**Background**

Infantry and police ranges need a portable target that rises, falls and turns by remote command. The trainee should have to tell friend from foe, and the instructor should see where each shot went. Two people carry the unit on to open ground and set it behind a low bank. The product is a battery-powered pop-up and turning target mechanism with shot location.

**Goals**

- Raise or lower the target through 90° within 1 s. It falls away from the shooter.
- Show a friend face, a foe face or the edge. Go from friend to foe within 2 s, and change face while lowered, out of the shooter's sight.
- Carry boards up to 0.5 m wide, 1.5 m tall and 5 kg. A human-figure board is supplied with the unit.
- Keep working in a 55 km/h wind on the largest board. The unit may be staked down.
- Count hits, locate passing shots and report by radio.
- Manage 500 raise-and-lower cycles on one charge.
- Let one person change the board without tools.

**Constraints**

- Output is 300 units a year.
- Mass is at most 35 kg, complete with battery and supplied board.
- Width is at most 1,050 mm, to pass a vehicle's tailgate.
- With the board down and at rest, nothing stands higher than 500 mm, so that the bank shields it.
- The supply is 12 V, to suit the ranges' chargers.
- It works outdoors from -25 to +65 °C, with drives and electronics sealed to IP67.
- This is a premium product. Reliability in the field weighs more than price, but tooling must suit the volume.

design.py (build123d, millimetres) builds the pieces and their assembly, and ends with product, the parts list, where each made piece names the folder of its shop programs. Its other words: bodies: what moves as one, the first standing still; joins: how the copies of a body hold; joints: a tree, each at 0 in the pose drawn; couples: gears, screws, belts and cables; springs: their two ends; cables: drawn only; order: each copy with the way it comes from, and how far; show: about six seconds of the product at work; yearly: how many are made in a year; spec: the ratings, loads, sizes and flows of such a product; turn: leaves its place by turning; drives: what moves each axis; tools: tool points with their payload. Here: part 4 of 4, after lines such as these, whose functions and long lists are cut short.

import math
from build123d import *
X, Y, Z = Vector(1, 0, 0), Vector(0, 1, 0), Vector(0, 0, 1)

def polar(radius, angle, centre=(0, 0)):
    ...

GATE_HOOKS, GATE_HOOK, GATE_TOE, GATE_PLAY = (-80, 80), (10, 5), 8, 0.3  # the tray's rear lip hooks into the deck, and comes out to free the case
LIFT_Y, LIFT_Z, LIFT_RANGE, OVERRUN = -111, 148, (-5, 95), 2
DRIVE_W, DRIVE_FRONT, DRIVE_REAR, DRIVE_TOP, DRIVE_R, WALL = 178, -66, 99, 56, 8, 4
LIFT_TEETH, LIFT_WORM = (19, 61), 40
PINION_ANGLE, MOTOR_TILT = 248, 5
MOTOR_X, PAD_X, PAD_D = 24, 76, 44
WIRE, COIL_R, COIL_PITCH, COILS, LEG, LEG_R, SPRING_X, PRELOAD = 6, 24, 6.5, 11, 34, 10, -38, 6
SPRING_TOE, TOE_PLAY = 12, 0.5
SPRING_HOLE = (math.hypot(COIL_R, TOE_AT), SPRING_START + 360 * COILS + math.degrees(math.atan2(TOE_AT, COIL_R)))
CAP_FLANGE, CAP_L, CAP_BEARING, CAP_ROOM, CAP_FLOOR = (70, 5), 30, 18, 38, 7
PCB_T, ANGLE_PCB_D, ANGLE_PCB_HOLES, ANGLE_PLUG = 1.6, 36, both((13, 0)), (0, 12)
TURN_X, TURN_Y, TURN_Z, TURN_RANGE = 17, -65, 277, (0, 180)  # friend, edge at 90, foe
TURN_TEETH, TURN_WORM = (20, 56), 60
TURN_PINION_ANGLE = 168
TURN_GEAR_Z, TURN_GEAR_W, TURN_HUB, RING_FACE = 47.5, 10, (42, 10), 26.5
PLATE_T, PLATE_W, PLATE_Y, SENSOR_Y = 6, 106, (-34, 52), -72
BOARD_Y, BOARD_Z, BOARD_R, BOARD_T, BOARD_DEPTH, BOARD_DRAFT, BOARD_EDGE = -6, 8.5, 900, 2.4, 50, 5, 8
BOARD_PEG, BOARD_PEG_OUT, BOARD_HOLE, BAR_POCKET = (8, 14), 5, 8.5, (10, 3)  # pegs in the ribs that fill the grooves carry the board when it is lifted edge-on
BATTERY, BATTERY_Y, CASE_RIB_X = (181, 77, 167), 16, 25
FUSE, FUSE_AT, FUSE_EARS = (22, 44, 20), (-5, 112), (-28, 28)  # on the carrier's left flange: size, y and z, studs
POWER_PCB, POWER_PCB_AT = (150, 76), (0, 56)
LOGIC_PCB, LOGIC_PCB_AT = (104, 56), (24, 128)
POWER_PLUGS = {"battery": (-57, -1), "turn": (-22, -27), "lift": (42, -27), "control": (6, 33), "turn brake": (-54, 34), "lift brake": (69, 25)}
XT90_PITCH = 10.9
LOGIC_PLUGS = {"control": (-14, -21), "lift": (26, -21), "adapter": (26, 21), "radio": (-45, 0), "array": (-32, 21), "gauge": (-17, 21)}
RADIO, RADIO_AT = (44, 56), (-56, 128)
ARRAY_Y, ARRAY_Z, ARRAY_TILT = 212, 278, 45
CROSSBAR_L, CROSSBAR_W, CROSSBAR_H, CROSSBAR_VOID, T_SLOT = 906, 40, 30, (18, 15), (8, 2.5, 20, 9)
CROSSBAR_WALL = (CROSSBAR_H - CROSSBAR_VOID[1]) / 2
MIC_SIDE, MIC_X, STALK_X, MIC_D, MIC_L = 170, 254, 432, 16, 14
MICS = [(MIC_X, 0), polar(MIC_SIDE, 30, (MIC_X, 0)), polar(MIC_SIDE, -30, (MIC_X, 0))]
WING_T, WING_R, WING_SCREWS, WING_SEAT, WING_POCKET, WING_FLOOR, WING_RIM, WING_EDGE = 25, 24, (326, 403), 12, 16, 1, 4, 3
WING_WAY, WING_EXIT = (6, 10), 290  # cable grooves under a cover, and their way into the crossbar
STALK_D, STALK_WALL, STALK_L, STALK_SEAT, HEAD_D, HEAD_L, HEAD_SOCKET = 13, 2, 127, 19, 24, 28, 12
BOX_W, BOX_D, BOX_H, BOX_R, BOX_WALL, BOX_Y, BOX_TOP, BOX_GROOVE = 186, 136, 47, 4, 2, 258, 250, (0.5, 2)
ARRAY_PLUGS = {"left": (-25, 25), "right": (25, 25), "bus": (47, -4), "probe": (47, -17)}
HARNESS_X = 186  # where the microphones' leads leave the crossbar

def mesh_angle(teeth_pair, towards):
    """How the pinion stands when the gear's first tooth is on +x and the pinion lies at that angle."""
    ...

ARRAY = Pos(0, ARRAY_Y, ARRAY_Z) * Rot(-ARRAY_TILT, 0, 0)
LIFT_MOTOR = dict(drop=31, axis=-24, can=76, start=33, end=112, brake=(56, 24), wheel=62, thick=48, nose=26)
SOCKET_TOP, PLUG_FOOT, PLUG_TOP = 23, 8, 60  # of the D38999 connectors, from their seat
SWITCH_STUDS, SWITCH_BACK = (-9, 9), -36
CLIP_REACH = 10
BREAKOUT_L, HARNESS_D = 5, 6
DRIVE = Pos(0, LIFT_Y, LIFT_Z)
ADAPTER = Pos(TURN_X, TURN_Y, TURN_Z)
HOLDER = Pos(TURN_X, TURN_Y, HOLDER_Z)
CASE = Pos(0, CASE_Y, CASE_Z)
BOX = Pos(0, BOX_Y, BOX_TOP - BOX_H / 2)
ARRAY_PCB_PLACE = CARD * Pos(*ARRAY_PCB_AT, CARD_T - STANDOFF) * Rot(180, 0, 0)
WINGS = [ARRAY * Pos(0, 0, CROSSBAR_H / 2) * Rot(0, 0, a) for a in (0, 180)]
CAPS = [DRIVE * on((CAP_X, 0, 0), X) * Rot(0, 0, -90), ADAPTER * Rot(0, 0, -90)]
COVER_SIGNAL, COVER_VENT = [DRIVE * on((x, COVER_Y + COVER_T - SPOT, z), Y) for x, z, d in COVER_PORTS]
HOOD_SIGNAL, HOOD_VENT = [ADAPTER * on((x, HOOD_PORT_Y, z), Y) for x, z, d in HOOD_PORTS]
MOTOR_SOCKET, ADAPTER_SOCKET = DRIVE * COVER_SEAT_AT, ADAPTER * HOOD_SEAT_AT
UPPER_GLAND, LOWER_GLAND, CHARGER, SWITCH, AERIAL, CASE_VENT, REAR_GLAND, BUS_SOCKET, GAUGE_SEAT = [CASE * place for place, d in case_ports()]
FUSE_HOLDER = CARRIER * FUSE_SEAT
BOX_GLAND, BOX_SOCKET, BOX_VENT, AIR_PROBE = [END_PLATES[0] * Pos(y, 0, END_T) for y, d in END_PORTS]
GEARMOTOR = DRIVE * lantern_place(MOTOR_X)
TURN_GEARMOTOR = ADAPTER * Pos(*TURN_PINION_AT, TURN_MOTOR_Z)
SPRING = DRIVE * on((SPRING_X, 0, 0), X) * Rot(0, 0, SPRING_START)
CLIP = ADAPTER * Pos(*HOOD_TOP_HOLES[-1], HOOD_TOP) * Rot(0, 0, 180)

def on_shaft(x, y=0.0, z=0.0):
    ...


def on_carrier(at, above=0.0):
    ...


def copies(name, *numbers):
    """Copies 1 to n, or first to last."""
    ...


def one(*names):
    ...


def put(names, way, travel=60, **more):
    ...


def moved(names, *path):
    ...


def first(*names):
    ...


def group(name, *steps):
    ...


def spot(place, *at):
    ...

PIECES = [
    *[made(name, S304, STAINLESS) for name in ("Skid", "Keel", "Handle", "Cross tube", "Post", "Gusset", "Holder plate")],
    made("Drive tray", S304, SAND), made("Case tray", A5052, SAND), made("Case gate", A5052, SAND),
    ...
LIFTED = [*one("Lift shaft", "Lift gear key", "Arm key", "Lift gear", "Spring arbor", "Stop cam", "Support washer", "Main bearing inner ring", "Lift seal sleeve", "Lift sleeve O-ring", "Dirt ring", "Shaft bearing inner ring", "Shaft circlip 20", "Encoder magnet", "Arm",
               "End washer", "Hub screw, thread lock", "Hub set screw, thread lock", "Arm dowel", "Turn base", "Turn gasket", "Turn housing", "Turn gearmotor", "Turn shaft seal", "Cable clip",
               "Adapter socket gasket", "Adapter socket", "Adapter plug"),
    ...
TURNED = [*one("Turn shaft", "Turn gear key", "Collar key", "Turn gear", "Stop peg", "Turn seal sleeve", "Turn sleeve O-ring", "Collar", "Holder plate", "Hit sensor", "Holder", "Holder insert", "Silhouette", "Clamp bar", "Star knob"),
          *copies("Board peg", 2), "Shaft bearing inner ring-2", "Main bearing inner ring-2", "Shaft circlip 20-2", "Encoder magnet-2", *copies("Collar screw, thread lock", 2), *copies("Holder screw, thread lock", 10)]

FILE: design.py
JOINS = [
    *[[name, "Skid-1", "weld"] for name in copies("Handle", 2) + copies("Post", 2)], *[["Cross tube-1", name, "weld"] for name in copies("Handle", 2)],  # TIG, all round
    ["Keel-1", "Skid-1", "weld"], *[[f"Gusset-{k}", name, "weld"] for k in (1, 2) for name in (f"Post-{k}", "Cross tube-1")],  # TIG; the keel in stitches
    *[[name, "Drive tray-1" if k < 4 else "Case tray-1", "press"] for k, name in enumerate(copies("Tray stud", 8))], *[[name, "Drive tray-1", "press"] for name in (*copies("Latch stud", 4), "Key stud-1")],
    *[[f"Toggle latch-{k}", f"Catch plate-{k}", "linked"] for k in (1, 2)],  # the bail lies in the hook, drawn past centre, and opens by hand
    ["Case gate-1", "Skid-1", "rests"], *[["Strap-1", name, "tie"] for name in one("Case tray", "Case gate", "Case lid")],  # hooked into tray and gate and drawn tight over the lid by its cam buckle
    ["Shaft circlip 20-1", "Lift shaft-1", "snap"], ["Shaft circlip 20-2", "Turn shaft-1", "snap"], ["Shaft circlip 12-1", "Turn pinion-1", "snap"],
    ["Bore circlip 47-1", "Drive housing-1", "snap"], ["Bore circlip 47-2", "Turn housing-1", "snap"],
    *[[name, "Drive housing-1", "press"] for name in one("Anchor stop pin", "Lift stop pin", "Lift shaft seal")], ["Dirt ring-1", "Lift seal sleeve-1", "press"], *[[name, "Holder-1", "press"] for name in copies("Board peg", 2)],
    *[[buffer, pin, "press"] for buffer, pin in zip(copies("Buffer", 4), one("Anchor stop pin", "Lift stop pin") + copies("Turn stop pin", 2))],
    ["Turn shaft seal-1", "Turn housing-1", "press"], ["Stop peg-1", "Turn gear-1", "press"], ["Arm dowel-1", "Arm-1", "press"], ["Holder insert-1", "Holder-1", "press"],
    *[[name, "Turn housing-1", "press"] for name in copies("Housing dowel", 2)],
    ["Pinion bearing inner ring-1", "Lift pinion-1", "press"], ["Main bearing inner ring-1", "Lift shaft-1", "press"], ["Shaft bearing inner ring-1", "Lift shaft-1", "press"],
    *[[name, "Turn shaft-1", "press"] for name in ("Shaft bearing inner ring-2", "Main bearing inner ring-2")],
    ["Encoder magnet-1", "Lift shaft-1", "glue"], ["Encoder magnet-2", "Turn shaft-1", "glue"], ["Battery pad-1", "Case lid-1", "glue"],
    *[[name, "Board carrier-1", "press"] for name in copies("Clinch nut M4", 3) + copies("Standoff", 10) + copies("Fuse stud", 2)], *[[name, "Array carrier-1", "press"] for name in copies("Standoff", 11, 14)],
    *[[name, "Crossbar-1", "press"] for name in copies("End cap", 2) + copies("Cable bush", 2) + one("Harness breakout")], *[[name, f"Sensor plate-{1 + k // 3}", "press"] for k, name in enumerate(copies("Microphone", 6))],
    *[[name, f"Sensor plate-{1 + k // 2}", "press"] for k, name in enumerate(copies("Compression limiter", 4))],
    *[join for k in (1, 2) for join in ([f"Stalk-{k}", f"Sensor plate-{k}", "press"], [f"Stalk head-{k}", f"Stalk-{k}", "glue"], [f"Microphone-{6 + k}", f"Stalk head-{k}", "press"], [f"Head bush-{k}", f"Stalk head-{k}", "press"])],
]

SKY = Vector(0, *polar(1, 90 - ARRAY_TILT))  # square to the crossbar's top
MESH = Vector(0, *polar(1, PINION_ANGLE - 180))  # from the lift pinion to its gear
ORDER = [
    first("Skid-1"), put("Keel-1", -Z, 20), put(["Handle-1", *copies("Post", 2)], Z), put("Cross tube-1", -X), put("Handle-2", -X), *[moved(name, (0, 0, -15), (0, -70, 0), (0, 0, 120)) for name in copies("Gusset", 2)],
    group("drive tray", first("Drive tray-1"), put(copies("Tray stud", 4), Z, 20), put("Key stud-1", -Z, 20), put(copies("Latch stud", 2), Y, 20), put(copies("Latch stud", 3, 4), -Y, 20)),
    *[group(f"latch {k}", first(f"Catch plate-{k}"), moved(f"Toggle latch-{k}", (0, 0, 6), (0, 30 * side, 0))) for k, side in ((1, -1), (2, 1))],
    group("case tray", first("Case tray-1"), put(copies("Tray stud", 5, 8), Z, 20)),
    group("lift pinion", first("Lift pinion-1"), put("Lift pinion key-1", (0, *polar(1, mesh_angle(LIFT_TEETH, PINION_ANGLE))), 20), put(one("Pinion bearing inner ring", "Pinion bearing outer ring"), X)),
    group("lift motor", first("Lift gearmotor-1", "Lift gearmotor shaft-1"), put("@lift pinion", X),
          put("Motor lantern-1", X, 80), put(copies("Gearmotor screw, thread lock", 4), X, 70), put("Lantern O-ring-1", X, 20)),
    group("spring pack", first("Lift gear-1"), put("Spring arbor-1", -X), put("Balance spring-1", -X, 110)),
    group("lift shaft", first("Lift shaft-1"), put("Lift gear key-1", Y, 20), put("Encoder magnet-1", -X, 20), put(one("Main bearing inner ring", "Main bearing outer ring"), X, 90)),
    *[group(f"sensor cap {k + 1}", first(f"Sensor cap-{k + 1}"), put(f"Cap O-ring-{k + 1}", way, 40), put(f"Angle encoder board-{k + 1}", way, 40), put(copies("Board screw", 2 * k + 1, 2 * k + 2), way, 40)) for k, way in enumerate((X, Z))],
    group("drive cover", first("Drive cover-1"), put(one("Motor socket gasket", "Signal socket", "Membrane vent"), Y), put("Motor socket-1", Y), put(copies("Socket screw, thread seal", 4), Y)),
    group("turn pinion", first("Turn pinion-1"), put("Turn pinion key-1", (*polar(1, mesh_angle(TURN_TEETH, TURN_PINION_ANGLE)), 0), 20)),
    group("turn motor", first("Turn gearmotor-1", "Turn gearmotor shaft-1"), put("@turn pinion", Z, 50), put("Shaft circlip 12-1", -Z, 20)),
    group("turn shaft", first("Turn shaft-1"), put("Turn gear key-1", X, 20), put("Turn gear-1", Z, 80), put("Stop peg-1", -Z, 30), put(["Shaft bearing inner ring-2", "Shaft bearing outer ring-2"], -Z, 30),
          put("Shaft circlip 20-2", -Z, 20), put("Encoder magnet-2", -Z, 20)),
    group("turn base", first("Arm-1"), put("Arm dowel-1", Z, 30), put("Turn base-1", Z, 30), put(copies("Bonded seal", 4), Z, 20), put(copies("Arm screw, thread lock", 4), Z), put(copies("Turn stop pin", 2), Z), put(copies("Stop screw, sealed, thread lock", 2), -Z), put(copies("Buffer", 3, 4), Z, 30),
          put("@sensor cap 2", -Z), put(copies("Sensor cap screw, thread seal", 5, 8), -Z), put("Turn gasket-1", Z)),
    group("adapter", first("Turn housing-1"), put(copies("Housing dowel", 2), -Z, 30), put(["Adapter socket gasket-1", "Signal socket-2", "Membrane vent-2"], Y), put("Adapter socket-1", Y), put(copies("Socket screw, thread seal", 5, 8), Y),
          put(["Main bearing inner ring-2", "Main bearing outer ring-2"], -Z, 80), put("Bore circlip 47-2", -Z, 70),
          put("Turn shaft seal-1", Z, 30), put("@turn shaft", -Z, 110), put("@turn motor", -Z, 70), put(copies("Gearmotor screw, thread lock", 5, 7), -Z), put("@turn base", -Z), put(copies("Cap screw M5x20, thread lock", 12), -Z),
          put("Turn sleeve O-ring-1", Z), put("Turn seal sleeve-1", Z), put("Collar key-1", -X, 30), put("Collar-1", Z), put("Collar screw, thread lock-1", X), put("Collar screw, thread lock-2", -Y), put("Cable clip-1", Z, 20), put("Button screw M4x6-1", Z, 20),
          put("Holder plate-1", Z, 30), put(copies("Holder screw, thread lock", 5), Z, 30), put("Hit sensor-1", -Y, 30), put("Holder screw, thread lock-6", Z, 30)),
    group("holder", first("Holder-1"), put("Holder insert-1", -Y), put(copies("Board peg", 2), Y, 20)),
    group("drive", first("Drive housing-1"), moved("@lift motor", (-28, 0, 0), (0, 20, 7), (0, 180, 0)), put(copies("Lantern screw, sealed, thread lock", 6), X),
          put("Lift stop pin-1", -X), moved("Buffer-2", (15, 0, 0), (0, 130, 0)),
          moved("@spring pack", MESH * 3.1, (0, 24, -9.7), (0, 180, 0)), put("@lift shaft", X, 180),
          put("Stop cam-1", Y, 160, aside={name: [34, 0, 0] for name in one("Lift shaft", "Lift gear key", "Encoder magnet", "Main bearing inner ring", "Main bearing outer ring")}), put("Bore circlip 47-1", X, 70),
          put("Lift shaft seal-1", X, 70), put("Lift sleeve O-ring-1", X, 70), put("Lift seal sleeve-1", X, 70), put("Dirt ring-1", X, 70), put("Support washer-1", -X), put(["Shaft bearing inner ring-1", "Shaft bearing outer ring-1"], -X), put("Shaft circlip 20-1", -X),
          moved("Buffer-1", (0, 6, 0), (0, 6, -3), (0, 130, 0)), put("Anchor stop pin-1", -X), put("@sensor cap 1", -X), put(copies("Sensor cap screw, thread seal", 4), -X),
          put("Drive gasket-1", Y), put("@drive cover", Y), put(copies("Cover screw", 11), Y)),
    put("@case tray", Z, 30), put("@drive tray", Z, 30), put(copies("Tray nut", 8), -Z, 20), put("@drive", Z, 250),
    put("@latch 1", -Y, 30), put([*copies("Latch nut", 2), "Button screw M5x10-1"], -Y, 30), put("@latch 2", Y, 30), put([*copies("Latch nut", 3, 4), "Button screw M5x10-2"], Y, 30),
    put("Arm key-1", Y, 20), moved("@adapter", (52, 0, 0), (0, 0, 200)), put("End washer-1", X, 30), put("Hub screw, thread lock-1", X, 30), put("Hub set screw, thread lock-1", Z, 30),
    put("@holder", Z), put(copies("Holder screw, thread lock", 7, 10), Z, 80), moved("Silhouette-1", (0, BOARD_PEG_OUT + 1, 0), (0, 0, 80)), put("Clamp bar-1", Y), put("Star knob-1", Y, 100),
    group("boards", first("Board carrier-1"), put(copies("Clinch nut M4", 3), Z, 10), put(copies("Standoff", 10), Y, 15), put(one("Power board", "Logic board", "Radio modem"), -Y, 40), put(copies("Board screw", 5, 14), -Y, 40),
          put(copies("Fuse stud", 2), X, 20), put("Fuse holder-1", -X, 20), put(copies("Fuse nut", 2), -X, 20)),
    group("lid", first("Case lid-1"), put("Battery pad-1", -Z, 20)),
    group("case", first("Control case-1"), moved("Main switch-1", (0, 38, 0), (10, 0, 0), (0, 0, 120)), put("@boards", Z, 180), put(copies("Carrier screw, sealed", 3), -Z, 20), put("Battery-1", Z, 180),
          put([*copies("Cable gland", 2), "Membrane vent-3", *one("Charging plug", "Switch nut", "Aerial socket")], -Y), put(["Cable gland-3", "Signal socket-3", "Charge gauge-1"], Y),
          put("Case gasket-1", Z, 20), put("@lid", Z, 30), put(copies("Lid screw", 10), Z, 30)),
    *[group(f"sensor plate {k}", first(f"Sensor plate-{k}"), put(copies("Microphone", 3 * k - 2, 3 * k) + copies("Compression limiter", 2 * k - 1, 2 * k) + [f"Stalk-{k}"], SKY, 30), put(f"Stalk head-{k}", SKY, 30), put(f"Head bush-{k}", SKY, 30), put(f"Microphone-{6 + k}", SKY, 30), put(f"Plate cover-{k}", -SKY, 20)) for k in (1, 2)],
    group("array card", first("Array carrier-1"), put(copies("Standoff", 11, 14), Z, 20), put("Array board-1", -Z), put(copies("Board screw", 15, 18), -Z)),
    group("right end", first("Right end plate-1"), put(one("Small gland body", "Small gland seal", "Small gland dome nut"), X, 30), put(["Signal socket-4", "Membrane vent-4", "Air probe-1"], X, 30)),
    group("array box", first("Array box-1"), put("Array gasket-2", -X, 20), put("Left end plate-1", -X, 20), put(copies("End plate screw", 5, 8), -X, 20), put("@array card", X, 190),
          put("Array gasket-1", X, 20), put("@right end", X, 20), put(copies("End plate screw", 4), X, 20)),
    group("array", first("Crossbar-1"), put(copies("Cable bush", 2), SKY, 20), put(copies("Bracket", 2), -SKY), put("Harness breakout-1", -SKY), put(copies("Cap screw M5x20, thread lock", 13, 16), -SKY), put("@array box", -Z), put(copies("Button screw M5x10", 3, 4), -SKY),
          put("@sensor plate 1", SKY), put("@sensor plate 2", SKY), put(copies("Cap screw M5x20, thread lock", 17, 20), SKY), put("End cap-1", X, 20), put("End cap-2", -X, 20)),
    put("@array", Z, 100), put(copies("Post screw", 2), Y, 40),
    put("@case", Y, 260), moved("Case gate-1", (-GATE_TOE, 0, 0), (0, 0, 30)), {"put": ["Strap-1"], "in_place": "threaded"}, put("Strap buckle-1", -Y, 20), put("Aerial-1", -Y, 20),
    put(["Motor plug-1", "Adapter plug-1", *copies("Signal plug", 3)], Y, 20), put("Signal plug-4", X, 20),
]

LIFT_RATIO, TURN_RATIO = LIFT_TEETH[1] / LIFT_TEETH[0], TURN_TEETH[1] / TURN_TEETH[0]


def way(place, *points, body="frame"):
    return [(body, (place * Pos(*point)).position) for point in points]


def cable(d, finish, *ways, radius=None):
    """From corner to corner, with an arc at each; the arcs shrink where two corners lie close."""
    bodies, points = zip(*[corner for part in ways for corner in part])
    legs = [b - a for a, b in zip(points, points[1:])]
    turns = [0] + [math.tan(math.radians(a.get_angle(b)) / 2) for a, b in zip(legs, legs[1:])] + [0]
    through = [(bodies[0], points[0], legs[0])]
    for k in range(1, len(legs)):
        bend = min(radius or 5 * d, *[0.98 * legs[j].length / (turns[j] + turns[j + 1]) for j in (k - 1, k)])
        before, after = legs[k - 1].normalized(), legs[k].normalized()
        apex = points[k] + (after - before).normalized() * bend * (math.hypot(1, turns[k]) - 1)
        through += [(bodies[k], points[k] - before * bend * turns[k], before), (bodies[k], apex, before + after), (bodies[k], points[k] + after * bend * turns[k], after)]
    through.append((bodies[-1], points[-1], legs[-1]))
    kept = [b for a, b in zip(through, through[1:-1]) if (b[1] - a[1]).length > d / 2 and (b[1] - points[-1]).length > d / 2]
    return {"d": d, "finish": finish, "through": [[body, [round(v, 2) for v in at], [round(v, 3) for v in heading.normalized()]] for body, at, heading in (through[0], *kept, through[-1])]}


def out_of(fitting, *distances, off=(0, 0), body="frame"):
    """Points on a fitting's axis: behind the wall if negative."""
    return way(fitting, *[(*off, z) for z in distances], body=body)


def off_board(board, plug, *heights, along=0.0):
    return way(board, *[(plug[0], plug[1] + along, PCB_T + z) for z in heights])


def microphone_lead(wing, k):
    """Down its hole, along the plate's groove and through the crossbar, into the harness's breakout."""
    side, lane, floor = 1 - 2 * wing, 1.5 * (k - 1.5), 4.5 - 1.7 * (k == 3)
    x, y = (*MICS, (STALK_X, 0))[k]
    top = WING_T + 2 - MIC_L + (k == 3) * (STALK_L + HEAD_L - STALK_SEAT - HEAD_SOCKET)
    return cable(1.4, LEAD_BLACK, way(WINGS[wing], (x, y, top), (x, y, floor), *[(MICS[1][0] + 0.8, MICS[1][1] + 1.2, floor)] * (k == 3), (WING_EXIT + 2 * (k > 0) - 1, (0, 1, -1, 0)[k], floor), (WING_EXIT, lane, -CROSSBAR_H / 2)),
                 way(ARRAY, (HARNESS_X + side, side * lane, 0), (HARNESS_X + side, side * lane, CROSSBAR_WALL - CROSSBAR_H / 2)))


SHEATH, LEAD_RED, LEAD_BLACK, LEAD_GREY = "black rubber", "red plastic", "black plastic", "grey plastic"
POWER, LOGIC, XT60_TOP, XH_TOP = on_carrier(POWER_PCB_AT), on_carrier(LOGIC_PCB_AT), 15, 6
POST_AT = (BATTERY[0] / 2 - 12, BATTERY_Y + 12 - BATTERY[1] / 2, WALL + BATTERY[2] - 6.8)
FLOOR = Location()
ANGLE_LEAD = [(0, y, z) for y, z in ((27, 14.5), (20, CAP_FLOOR + PCB_T + 1.5), (ANGLE_PLUG[1] + 3, CAP_FLOOR + PCB_T + 1.5))]  # flat ribbon, through the cap's window into a side-entry plug
STUD_Z, INLET = SWITCH_BACK - 6, [(POWER_PLUGS["battery"][0] - 16, POWER_PLUGS["battery"][1] + v, PCB_T + 5) for v in (XT90_PITCH / 2, -XT90_PITCH / 2)]  # the XT90's plus and minus
CABLES = [
    # Battery, fuse, main switch, power board: 8 AWG silicone leads; charging plug
    cable(6, LEAD_RED, way(CASE, (-POST_AT[0], *POST_AT[1:]), (-109, *POST_AT[1:])), way(FUSE_HOLDER, (5.5, FUSE[1] / 2, 15.5))),
    cable(6, LEAD_RED, way(FUSE_HOLDER, (FUSE[0] / 2, -12, 14.5)), out_of(SWITCH, SWITCH_BACK - 11, off=(SWITCH_STUDS[0], 0))),
    cable(6, LEAD_RED, out_of(SWITCH, STUD_Z, off=(SWITCH_STUDS[1], -4)), way(POWER, (-112, *INLET[0][1:]), INLET[0])),
    cable(6, LEAD_BLACK, way(CASE, POST_AT, (104, *POST_AT[1:]), (104, -12, 120), (104, -60, 11), (-112, -60, 11)), way(POWER, (-112, *INLET[1][1:]), INLET[1])),
    cable(3.6, LEAD_RED, out_of(CHARGER, -8, -20, off=(-3, 0)), way(CASE, (-20, -59, 100), (-72, -52, 126), (-108, -38, 126)), out_of(SWITCH, STUD_Z, off=(SWITCH_STUDS[0], 4))),
    cable(3.6, LEAD_BLACK, out_of(CHARGER, -8, -20, off=(3, 0)), way(CASE, (46, -64, 130), (POST_AT[0], -64, POST_AT[2]), POST_AT)),
    # Lift motor: flat twin lead to the rear gland, cable round the case, two leads in the drive
    cable(5, LEAD_RED, off_board(POWER, POWER_PLUGS["lift"], XT60_TOP, 34), way(CASE, (113, -66, 34), (113, 10, 80), (118, 54, 104)), out_of(REAR_GLAND, -24, -2)),
    cable(16, SHEATH, out_of(REAR_GLAND, 0, 84), way(FLOOR, (190, 432, 116), (186, 250, 66), (172, 160, 56)), out_of(MOTOR_SOCKET, 130, PLUG_TOP), radius=90),
    *[cable(4, finish, out_of(MOTOR_SOCKET, -12, -32, off=(0, v)), way(DRIVE, (LIFT_MOTOR["can"] / 2 + LIFT_MOTOR["axis"] + MOTOR_X - 1, 70, -80 - v))) for finish, v in ((LEAD_RED, 4), (LEAD_BLACK, -4))],
    # Lift angle encoder and lift brake
    cable(3, LEAD_GREY, off_board(LOGIC, LOGIC_PLUGS["lift"], XH_TOP, 20), way(CASE, (66, -64, 88)), out_of(LOWER_GLAND, -17, -2)),
    cable(2, LEAD_RED, off_board(POWER, POWER_PLUGS["lift brake"], XH_TOP, 20), out_of(LOWER_GLAND, -17, -2, off=(3, 0))),
    cable(9, SHEATH, out_of(LOWER_GLAND, 0, 62), out_of(COVER_SIGNAL, 74, 40), radius=60),
    cable(1, LEAD_GREY, out_of(COVER_SIGNAL, -8, -34, off=(0, -2)), way(DRIVE, (30, 70, -10)), way(CAPS[0], (0, 66, ANGLE_LEAD[0][2]), *ANGLE_LEAD)),
    cable(2, LEAD_RED, out_of(COVER_SIGNAL, -8, -26, off=(0, 2)), way(DRIVE, (25, 79, -50))),
    # Turning adapter: motor leads, brake and signals share one cable, whose loop lets the arm fall
    cable(3.5, LEAD_RED, off_board(POWER, POWER_PLUGS["turn"], XT60_TOP, 27), way(CASE, (30, -58, 48), (68, -54, 72)), out_of(UPPER_GLAND, -26, -2, off=(0, -3))),
    cable(2, LEAD_RED, off_board(POWER, POWER_PLUGS["turn brake"], XH_TOP, 21), way(CASE, (20, -54, 108)), out_of(UPPER_GLAND, -22, -2, off=(-4, 0))),
    cable(3, LEAD_GREY, off_board(LOGIC, LOGIC_PLUGS["adapter"], XH_TOP, 23), way(CASE, (76, -55, 142)), out_of(UPPER_GLAND, -24, -2, off=(0, 3))),
    cable(10, SHEATH, out_of(UPPER_GLAND, 0, 80), way(FLOOR, (-110, 100, 150), (-110, 110, 30), (20, 130, 30), (60, 60, 200)), out_of(ADAPTER_SOCKET, 140, PLUG_TOP, body="arm"), radius=70),
    *[cable(d, finish, out_of(ADAPTER_SOCKET, -12, -32, off=(0, v), body="arm"), way(ADAPTER, (70, 14, z + 8), (44, 30, z), (6, 44.4, z), (-20, 44.4, z), (-34, 34, z), (-52, 43, z), (x, 40, z + 8), (x, y, z + up), body="arm"))
      for d, finish, v, z, x, y, up in ((3, LEAD_RED, 5, 11, -120, 11, 17), (3, LEAD_BLACK, 1, 14.5, -120, 11, 17), (2, LEAD_RED, -2, 17.5, -153, 6, 12))],
    cable(1, LEAD_GREY, out_of(ADAPTER_SOCKET, -12, -44, off=(5, -3), body="arm"), way(CAPS[1], (0, 60, ANGLE_LEAD[0][2]), *ANGLE_LEAD, body="arm")),
    # Hit sensor
    cable(2, LEAD_GREY, out_of(ADAPTER_SOCKET, -12, -24, off=(-5, -3), body="arm"), out_of(HOOD_SIGNAL, -24, -8, body="arm")),
    cable(5, SHEATH, way(HOLDER, (23, SENSOR_Y, -19), (62, SENSOR_Y - 4, -19), body="holder"), way(ADAPTER, (8, -96, -40), (140, -74, -70), (160, -74, 44), (162, -62, 73), body="arm"),
          way(CLIP, (CLIP_REACH, 20, 3.6), (CLIP_REACH, -50, 3.6), body="arm"), way(ADAPTER, (170, 135, 40), (135, 140, -40), (76, 135, -10), body="arm"), out_of(HOOD_SIGNAL, 78, 40, body="arm"), radius=50),
    # Logic board: ribbon to the power board, radio, aerial, charge gauge, bus to the array
    cable(1.5, LEAD_GREY, off_board(POWER, POWER_PLUGS["control"], XH_TOP, 17), off_board(LOGIC, LOGIC_PLUGS["control"], 17, XH_TOP)),
    cable(2.5, LEAD_GREY, off_board(LOGIC, LOGIC_PLUGS["radio"], XH_TOP, 19), off_board(on_carrier(RADIO_AT), (12, 0), 19, 7)),
    cable(2.5, LEAD_BLACK, out_of(AERIAL, -8, -20), off_board(on_carrier(RADIO_AT), (-10, 10), 27, 7)),
    *[cable(1.5, finish, off_board(LOGIC, LOGIC_PLUGS["gauge"], XH_TOP, 30, along=v), way(CASE, (-118, -65, 146 + v), (-118, 62, 144 + v)), out_of(GAUGE_SEAT, -19, -8, off=(0, v))) for finish, v in ((LEAD_RED, 1), (LEAD_BLACK, -1))],
    cable(4, LEAD_GREY, off_board(LOGIC, LOGIC_PLUGS["array"], XH_TOP, 22), way(CASE, (-118, -53, 146), (-118, 57, 122)), out_of(BUS_SOCKET, -21.5, -8)),
    cable(7, SHEATH, out_of(BUS_SOCKET, 40, 84), way(FLOOR, (70, 460, 135), (196, 430, 175)), out_of(BOX_SOCKET, 92, 40), radius=70),
    cable(3, LEAD_GREY, out_of(BOX_SOCKET, -8, -26), way(BOX, (54, 12, -12)), off_board(ARRAY_PCB_PLACE, ARRAY_PLUGS["bus"], 22, XH_TOP)),
    cable(2, LEAD_GREY, out_of(AIR_PROBE, -8, -26), way(BOX, (50, 30, -12)), off_board(ARRAY_PCB_PLACE, ARRAY_PLUGS["probe"], 20, XH_TOP)),
    # Microphones: eight sealed leads, one harness from the breakout in the crossbar to the box's gland, and a plug for each plate
    *[microphone_lead(wing, k) for wing in (0, 1) for k in range(4)],
    cable(HARNESS_D, SHEATH, way(ARRAY, (HARNESS_X, 0, CROSSBAR_WALL - CROSSBAR_H / 2), (HARNESS_X, 0, -30)), way(FLOOR, (HARNESS_X, 198, BOX_TOP - BOX_H / 2)), out_of(BOX_GLAND, HARNESS_X - BOX_W / 2, 0)),
    *[cable(2.8, LEAD_BLACK, out_of(BOX_GLAND, -2, -24, off=(v, 0)), way(BOX, (52, -22 + 2 * v, -12)), off_board(ARRAY_PCB_PLACE, ARRAY_PLUGS[name], 22 + 2 * (v < 0), XH_TOP)) for name, v in (("right", 1.4), ("left", -1.4))],
]
product = {
    "name": "Portable pop-up and turning target mechanism, outdoor",
    "yearly": 300,
    "pieces": {name: entry for piece in PIECES for name, entry in piece.items()},
    "bodies": {"frame": ["Skid-1"], "arm": LIFTED, "holder": TURNED,
               "lift pinion": one("Lift gearmotor shaft", "Lift pinion key", "Lift pinion", "Pinion bearing inner ring"),
               "turn pinion": one("Turn gearmotor shaft", "Turn pinion key", "Turn pinion", "Shaft circlip 12")},
    "joins": JOINS,
    "joints": [{"name": "lift", "type": "hinge", "on": "frame", "moves": "arm", "at": spot(DRIVE), "axis": [1, 0, 0], "range": list(LIFT_RANGE)},
               {"name": "turn", "type": "hinge", "on": "arm", "moves": "holder", "at": spot(ADAPTER, 0, 0, TURN_GEAR_Z), "axis": [0, 0, 1], "range": list(TURN_RANGE)},
               {"name": "lift pinion", "type": "hinge", "on": "frame", "moves": "lift pinion", "at": spot(GEARMOTOR), "axis": [1, 0, 0]},
               {"name": "turn pinion", "type": "hinge", "on": "arm", "moves": "turn pinion", "at": spot(TURN_GEARMOTOR), "axis": [0, 0, 1]}],
    "couples": [{"follows": "lift pinion", "drive": "lift", "ratio": -LIFT_RATIO, "between": ["Lift pinion-1", "Lift gear-1"]},
                {"follows": "turn pinion", "drive": "turn", "ratio": -TURN_RATIO, "between": ["Turn pinion-1", "Turn gear-1"]}],
    # Each gearmotor's output times its spur stage, less 3% for the mesh. The worms run at 70 and 62% and don't lock: each motor's brake holds its axis without current,
    # with 128 and 42 N m before any friction. The spring gives the lift 13 N m more when the board is down.
    "drives": [{"joint": "lift", "by": ["Lift gearmotor-1", "Lift gearmotor shaft-1"], "rated": 57.6, "peak": 140, "speed": 168, "brake": True},
               {"joint": "turn", "by": ["Turn gearmotor-1", "Turn gearmotor shaft-1"], "rated": 17.3, "peak": 35, "speed": 177, "brake": True}],
    "tools": [{"on": "Silhouette-1", "at": spot(HOLDER, 0, BOARD_Y, 835), "payload_kg": 3.9}],  # with the 1.1 kg silhouette, the weight and moment of the rated board: 5 kg, 1.5 m tall

    "springs": [{"copy": "Balance spring-1", "from": ["frame", spot(SPRING, COIL_R, -LEG, 0)],
                 "to": ["arm", spot(on_shaft(SPRING_X + COIL_PITCH * COILS + LEG_R + SPRING_TOE, *polar(*SPRING_HOLE)))]}],
    # Rails: 12 V from the 18 Ah gel battery, through the 80 A fuse and the 100 A main switch, which cuts both drives and lets both brakes close, to the power board (XT90, 80 A);
    # from there 12 V (1.1 A fuse) to the gate drivers, logic board, charge gauge and array board; 5 V 0.5 A for the radio and 3.3 V for logic and encoders.
    # Lift motor (27 A, 60 A peak) and turn motor (10 A, 20 A peak): one MOSFET H-bridge with a shunt and an XT60 each; the rear gland's cable goes to the drive, the upper front gland's to the adapter.
    # Brakes (0.9 and 0.5 A, a 2 A fuse each): one low-side MOSFET each on the power board. Angle encoders: timer inputs of the logic board. The lift's brake and encoder
    # go by the lower front gland's cable, the turn's by the adapter's. Hit sensor: the logic board's amplifier, by the adapter's cable. Microphones and air probe: the array board, which reports by RS-485.
    "cables": CABLES,
    "order": ORDER,
    # To turn when down, the lower end is taught at 85 degrees; any lower, the holder's corner would brush the skid.
    "show": [{"move": {"lift": 85}, "seconds": 0.8}, {"move": {"turn": 180}, "seconds": 1.4}, {"move": {"lift": 0}, "seconds": 0.8}, {"move": {"turn": 90}, "seconds": 0.8},
             {"move": {"turn": 0}, "seconds": 0.8}, {"move": {"lift": 90}, "seconds": 0.8}, {"move": {"lift": 0}, "seconds": 0.8}],
    "spec": {"grams": 35000, "volts": 12, "ip": 67, "use": "outdoor", "celsius": [-25, 65],
             "loads": [{"joint": "lift", "newton_metres": 115}, {"joint": "turn", "newton_metres": 16}]},  # 55 km/h of wind on the rated board
}
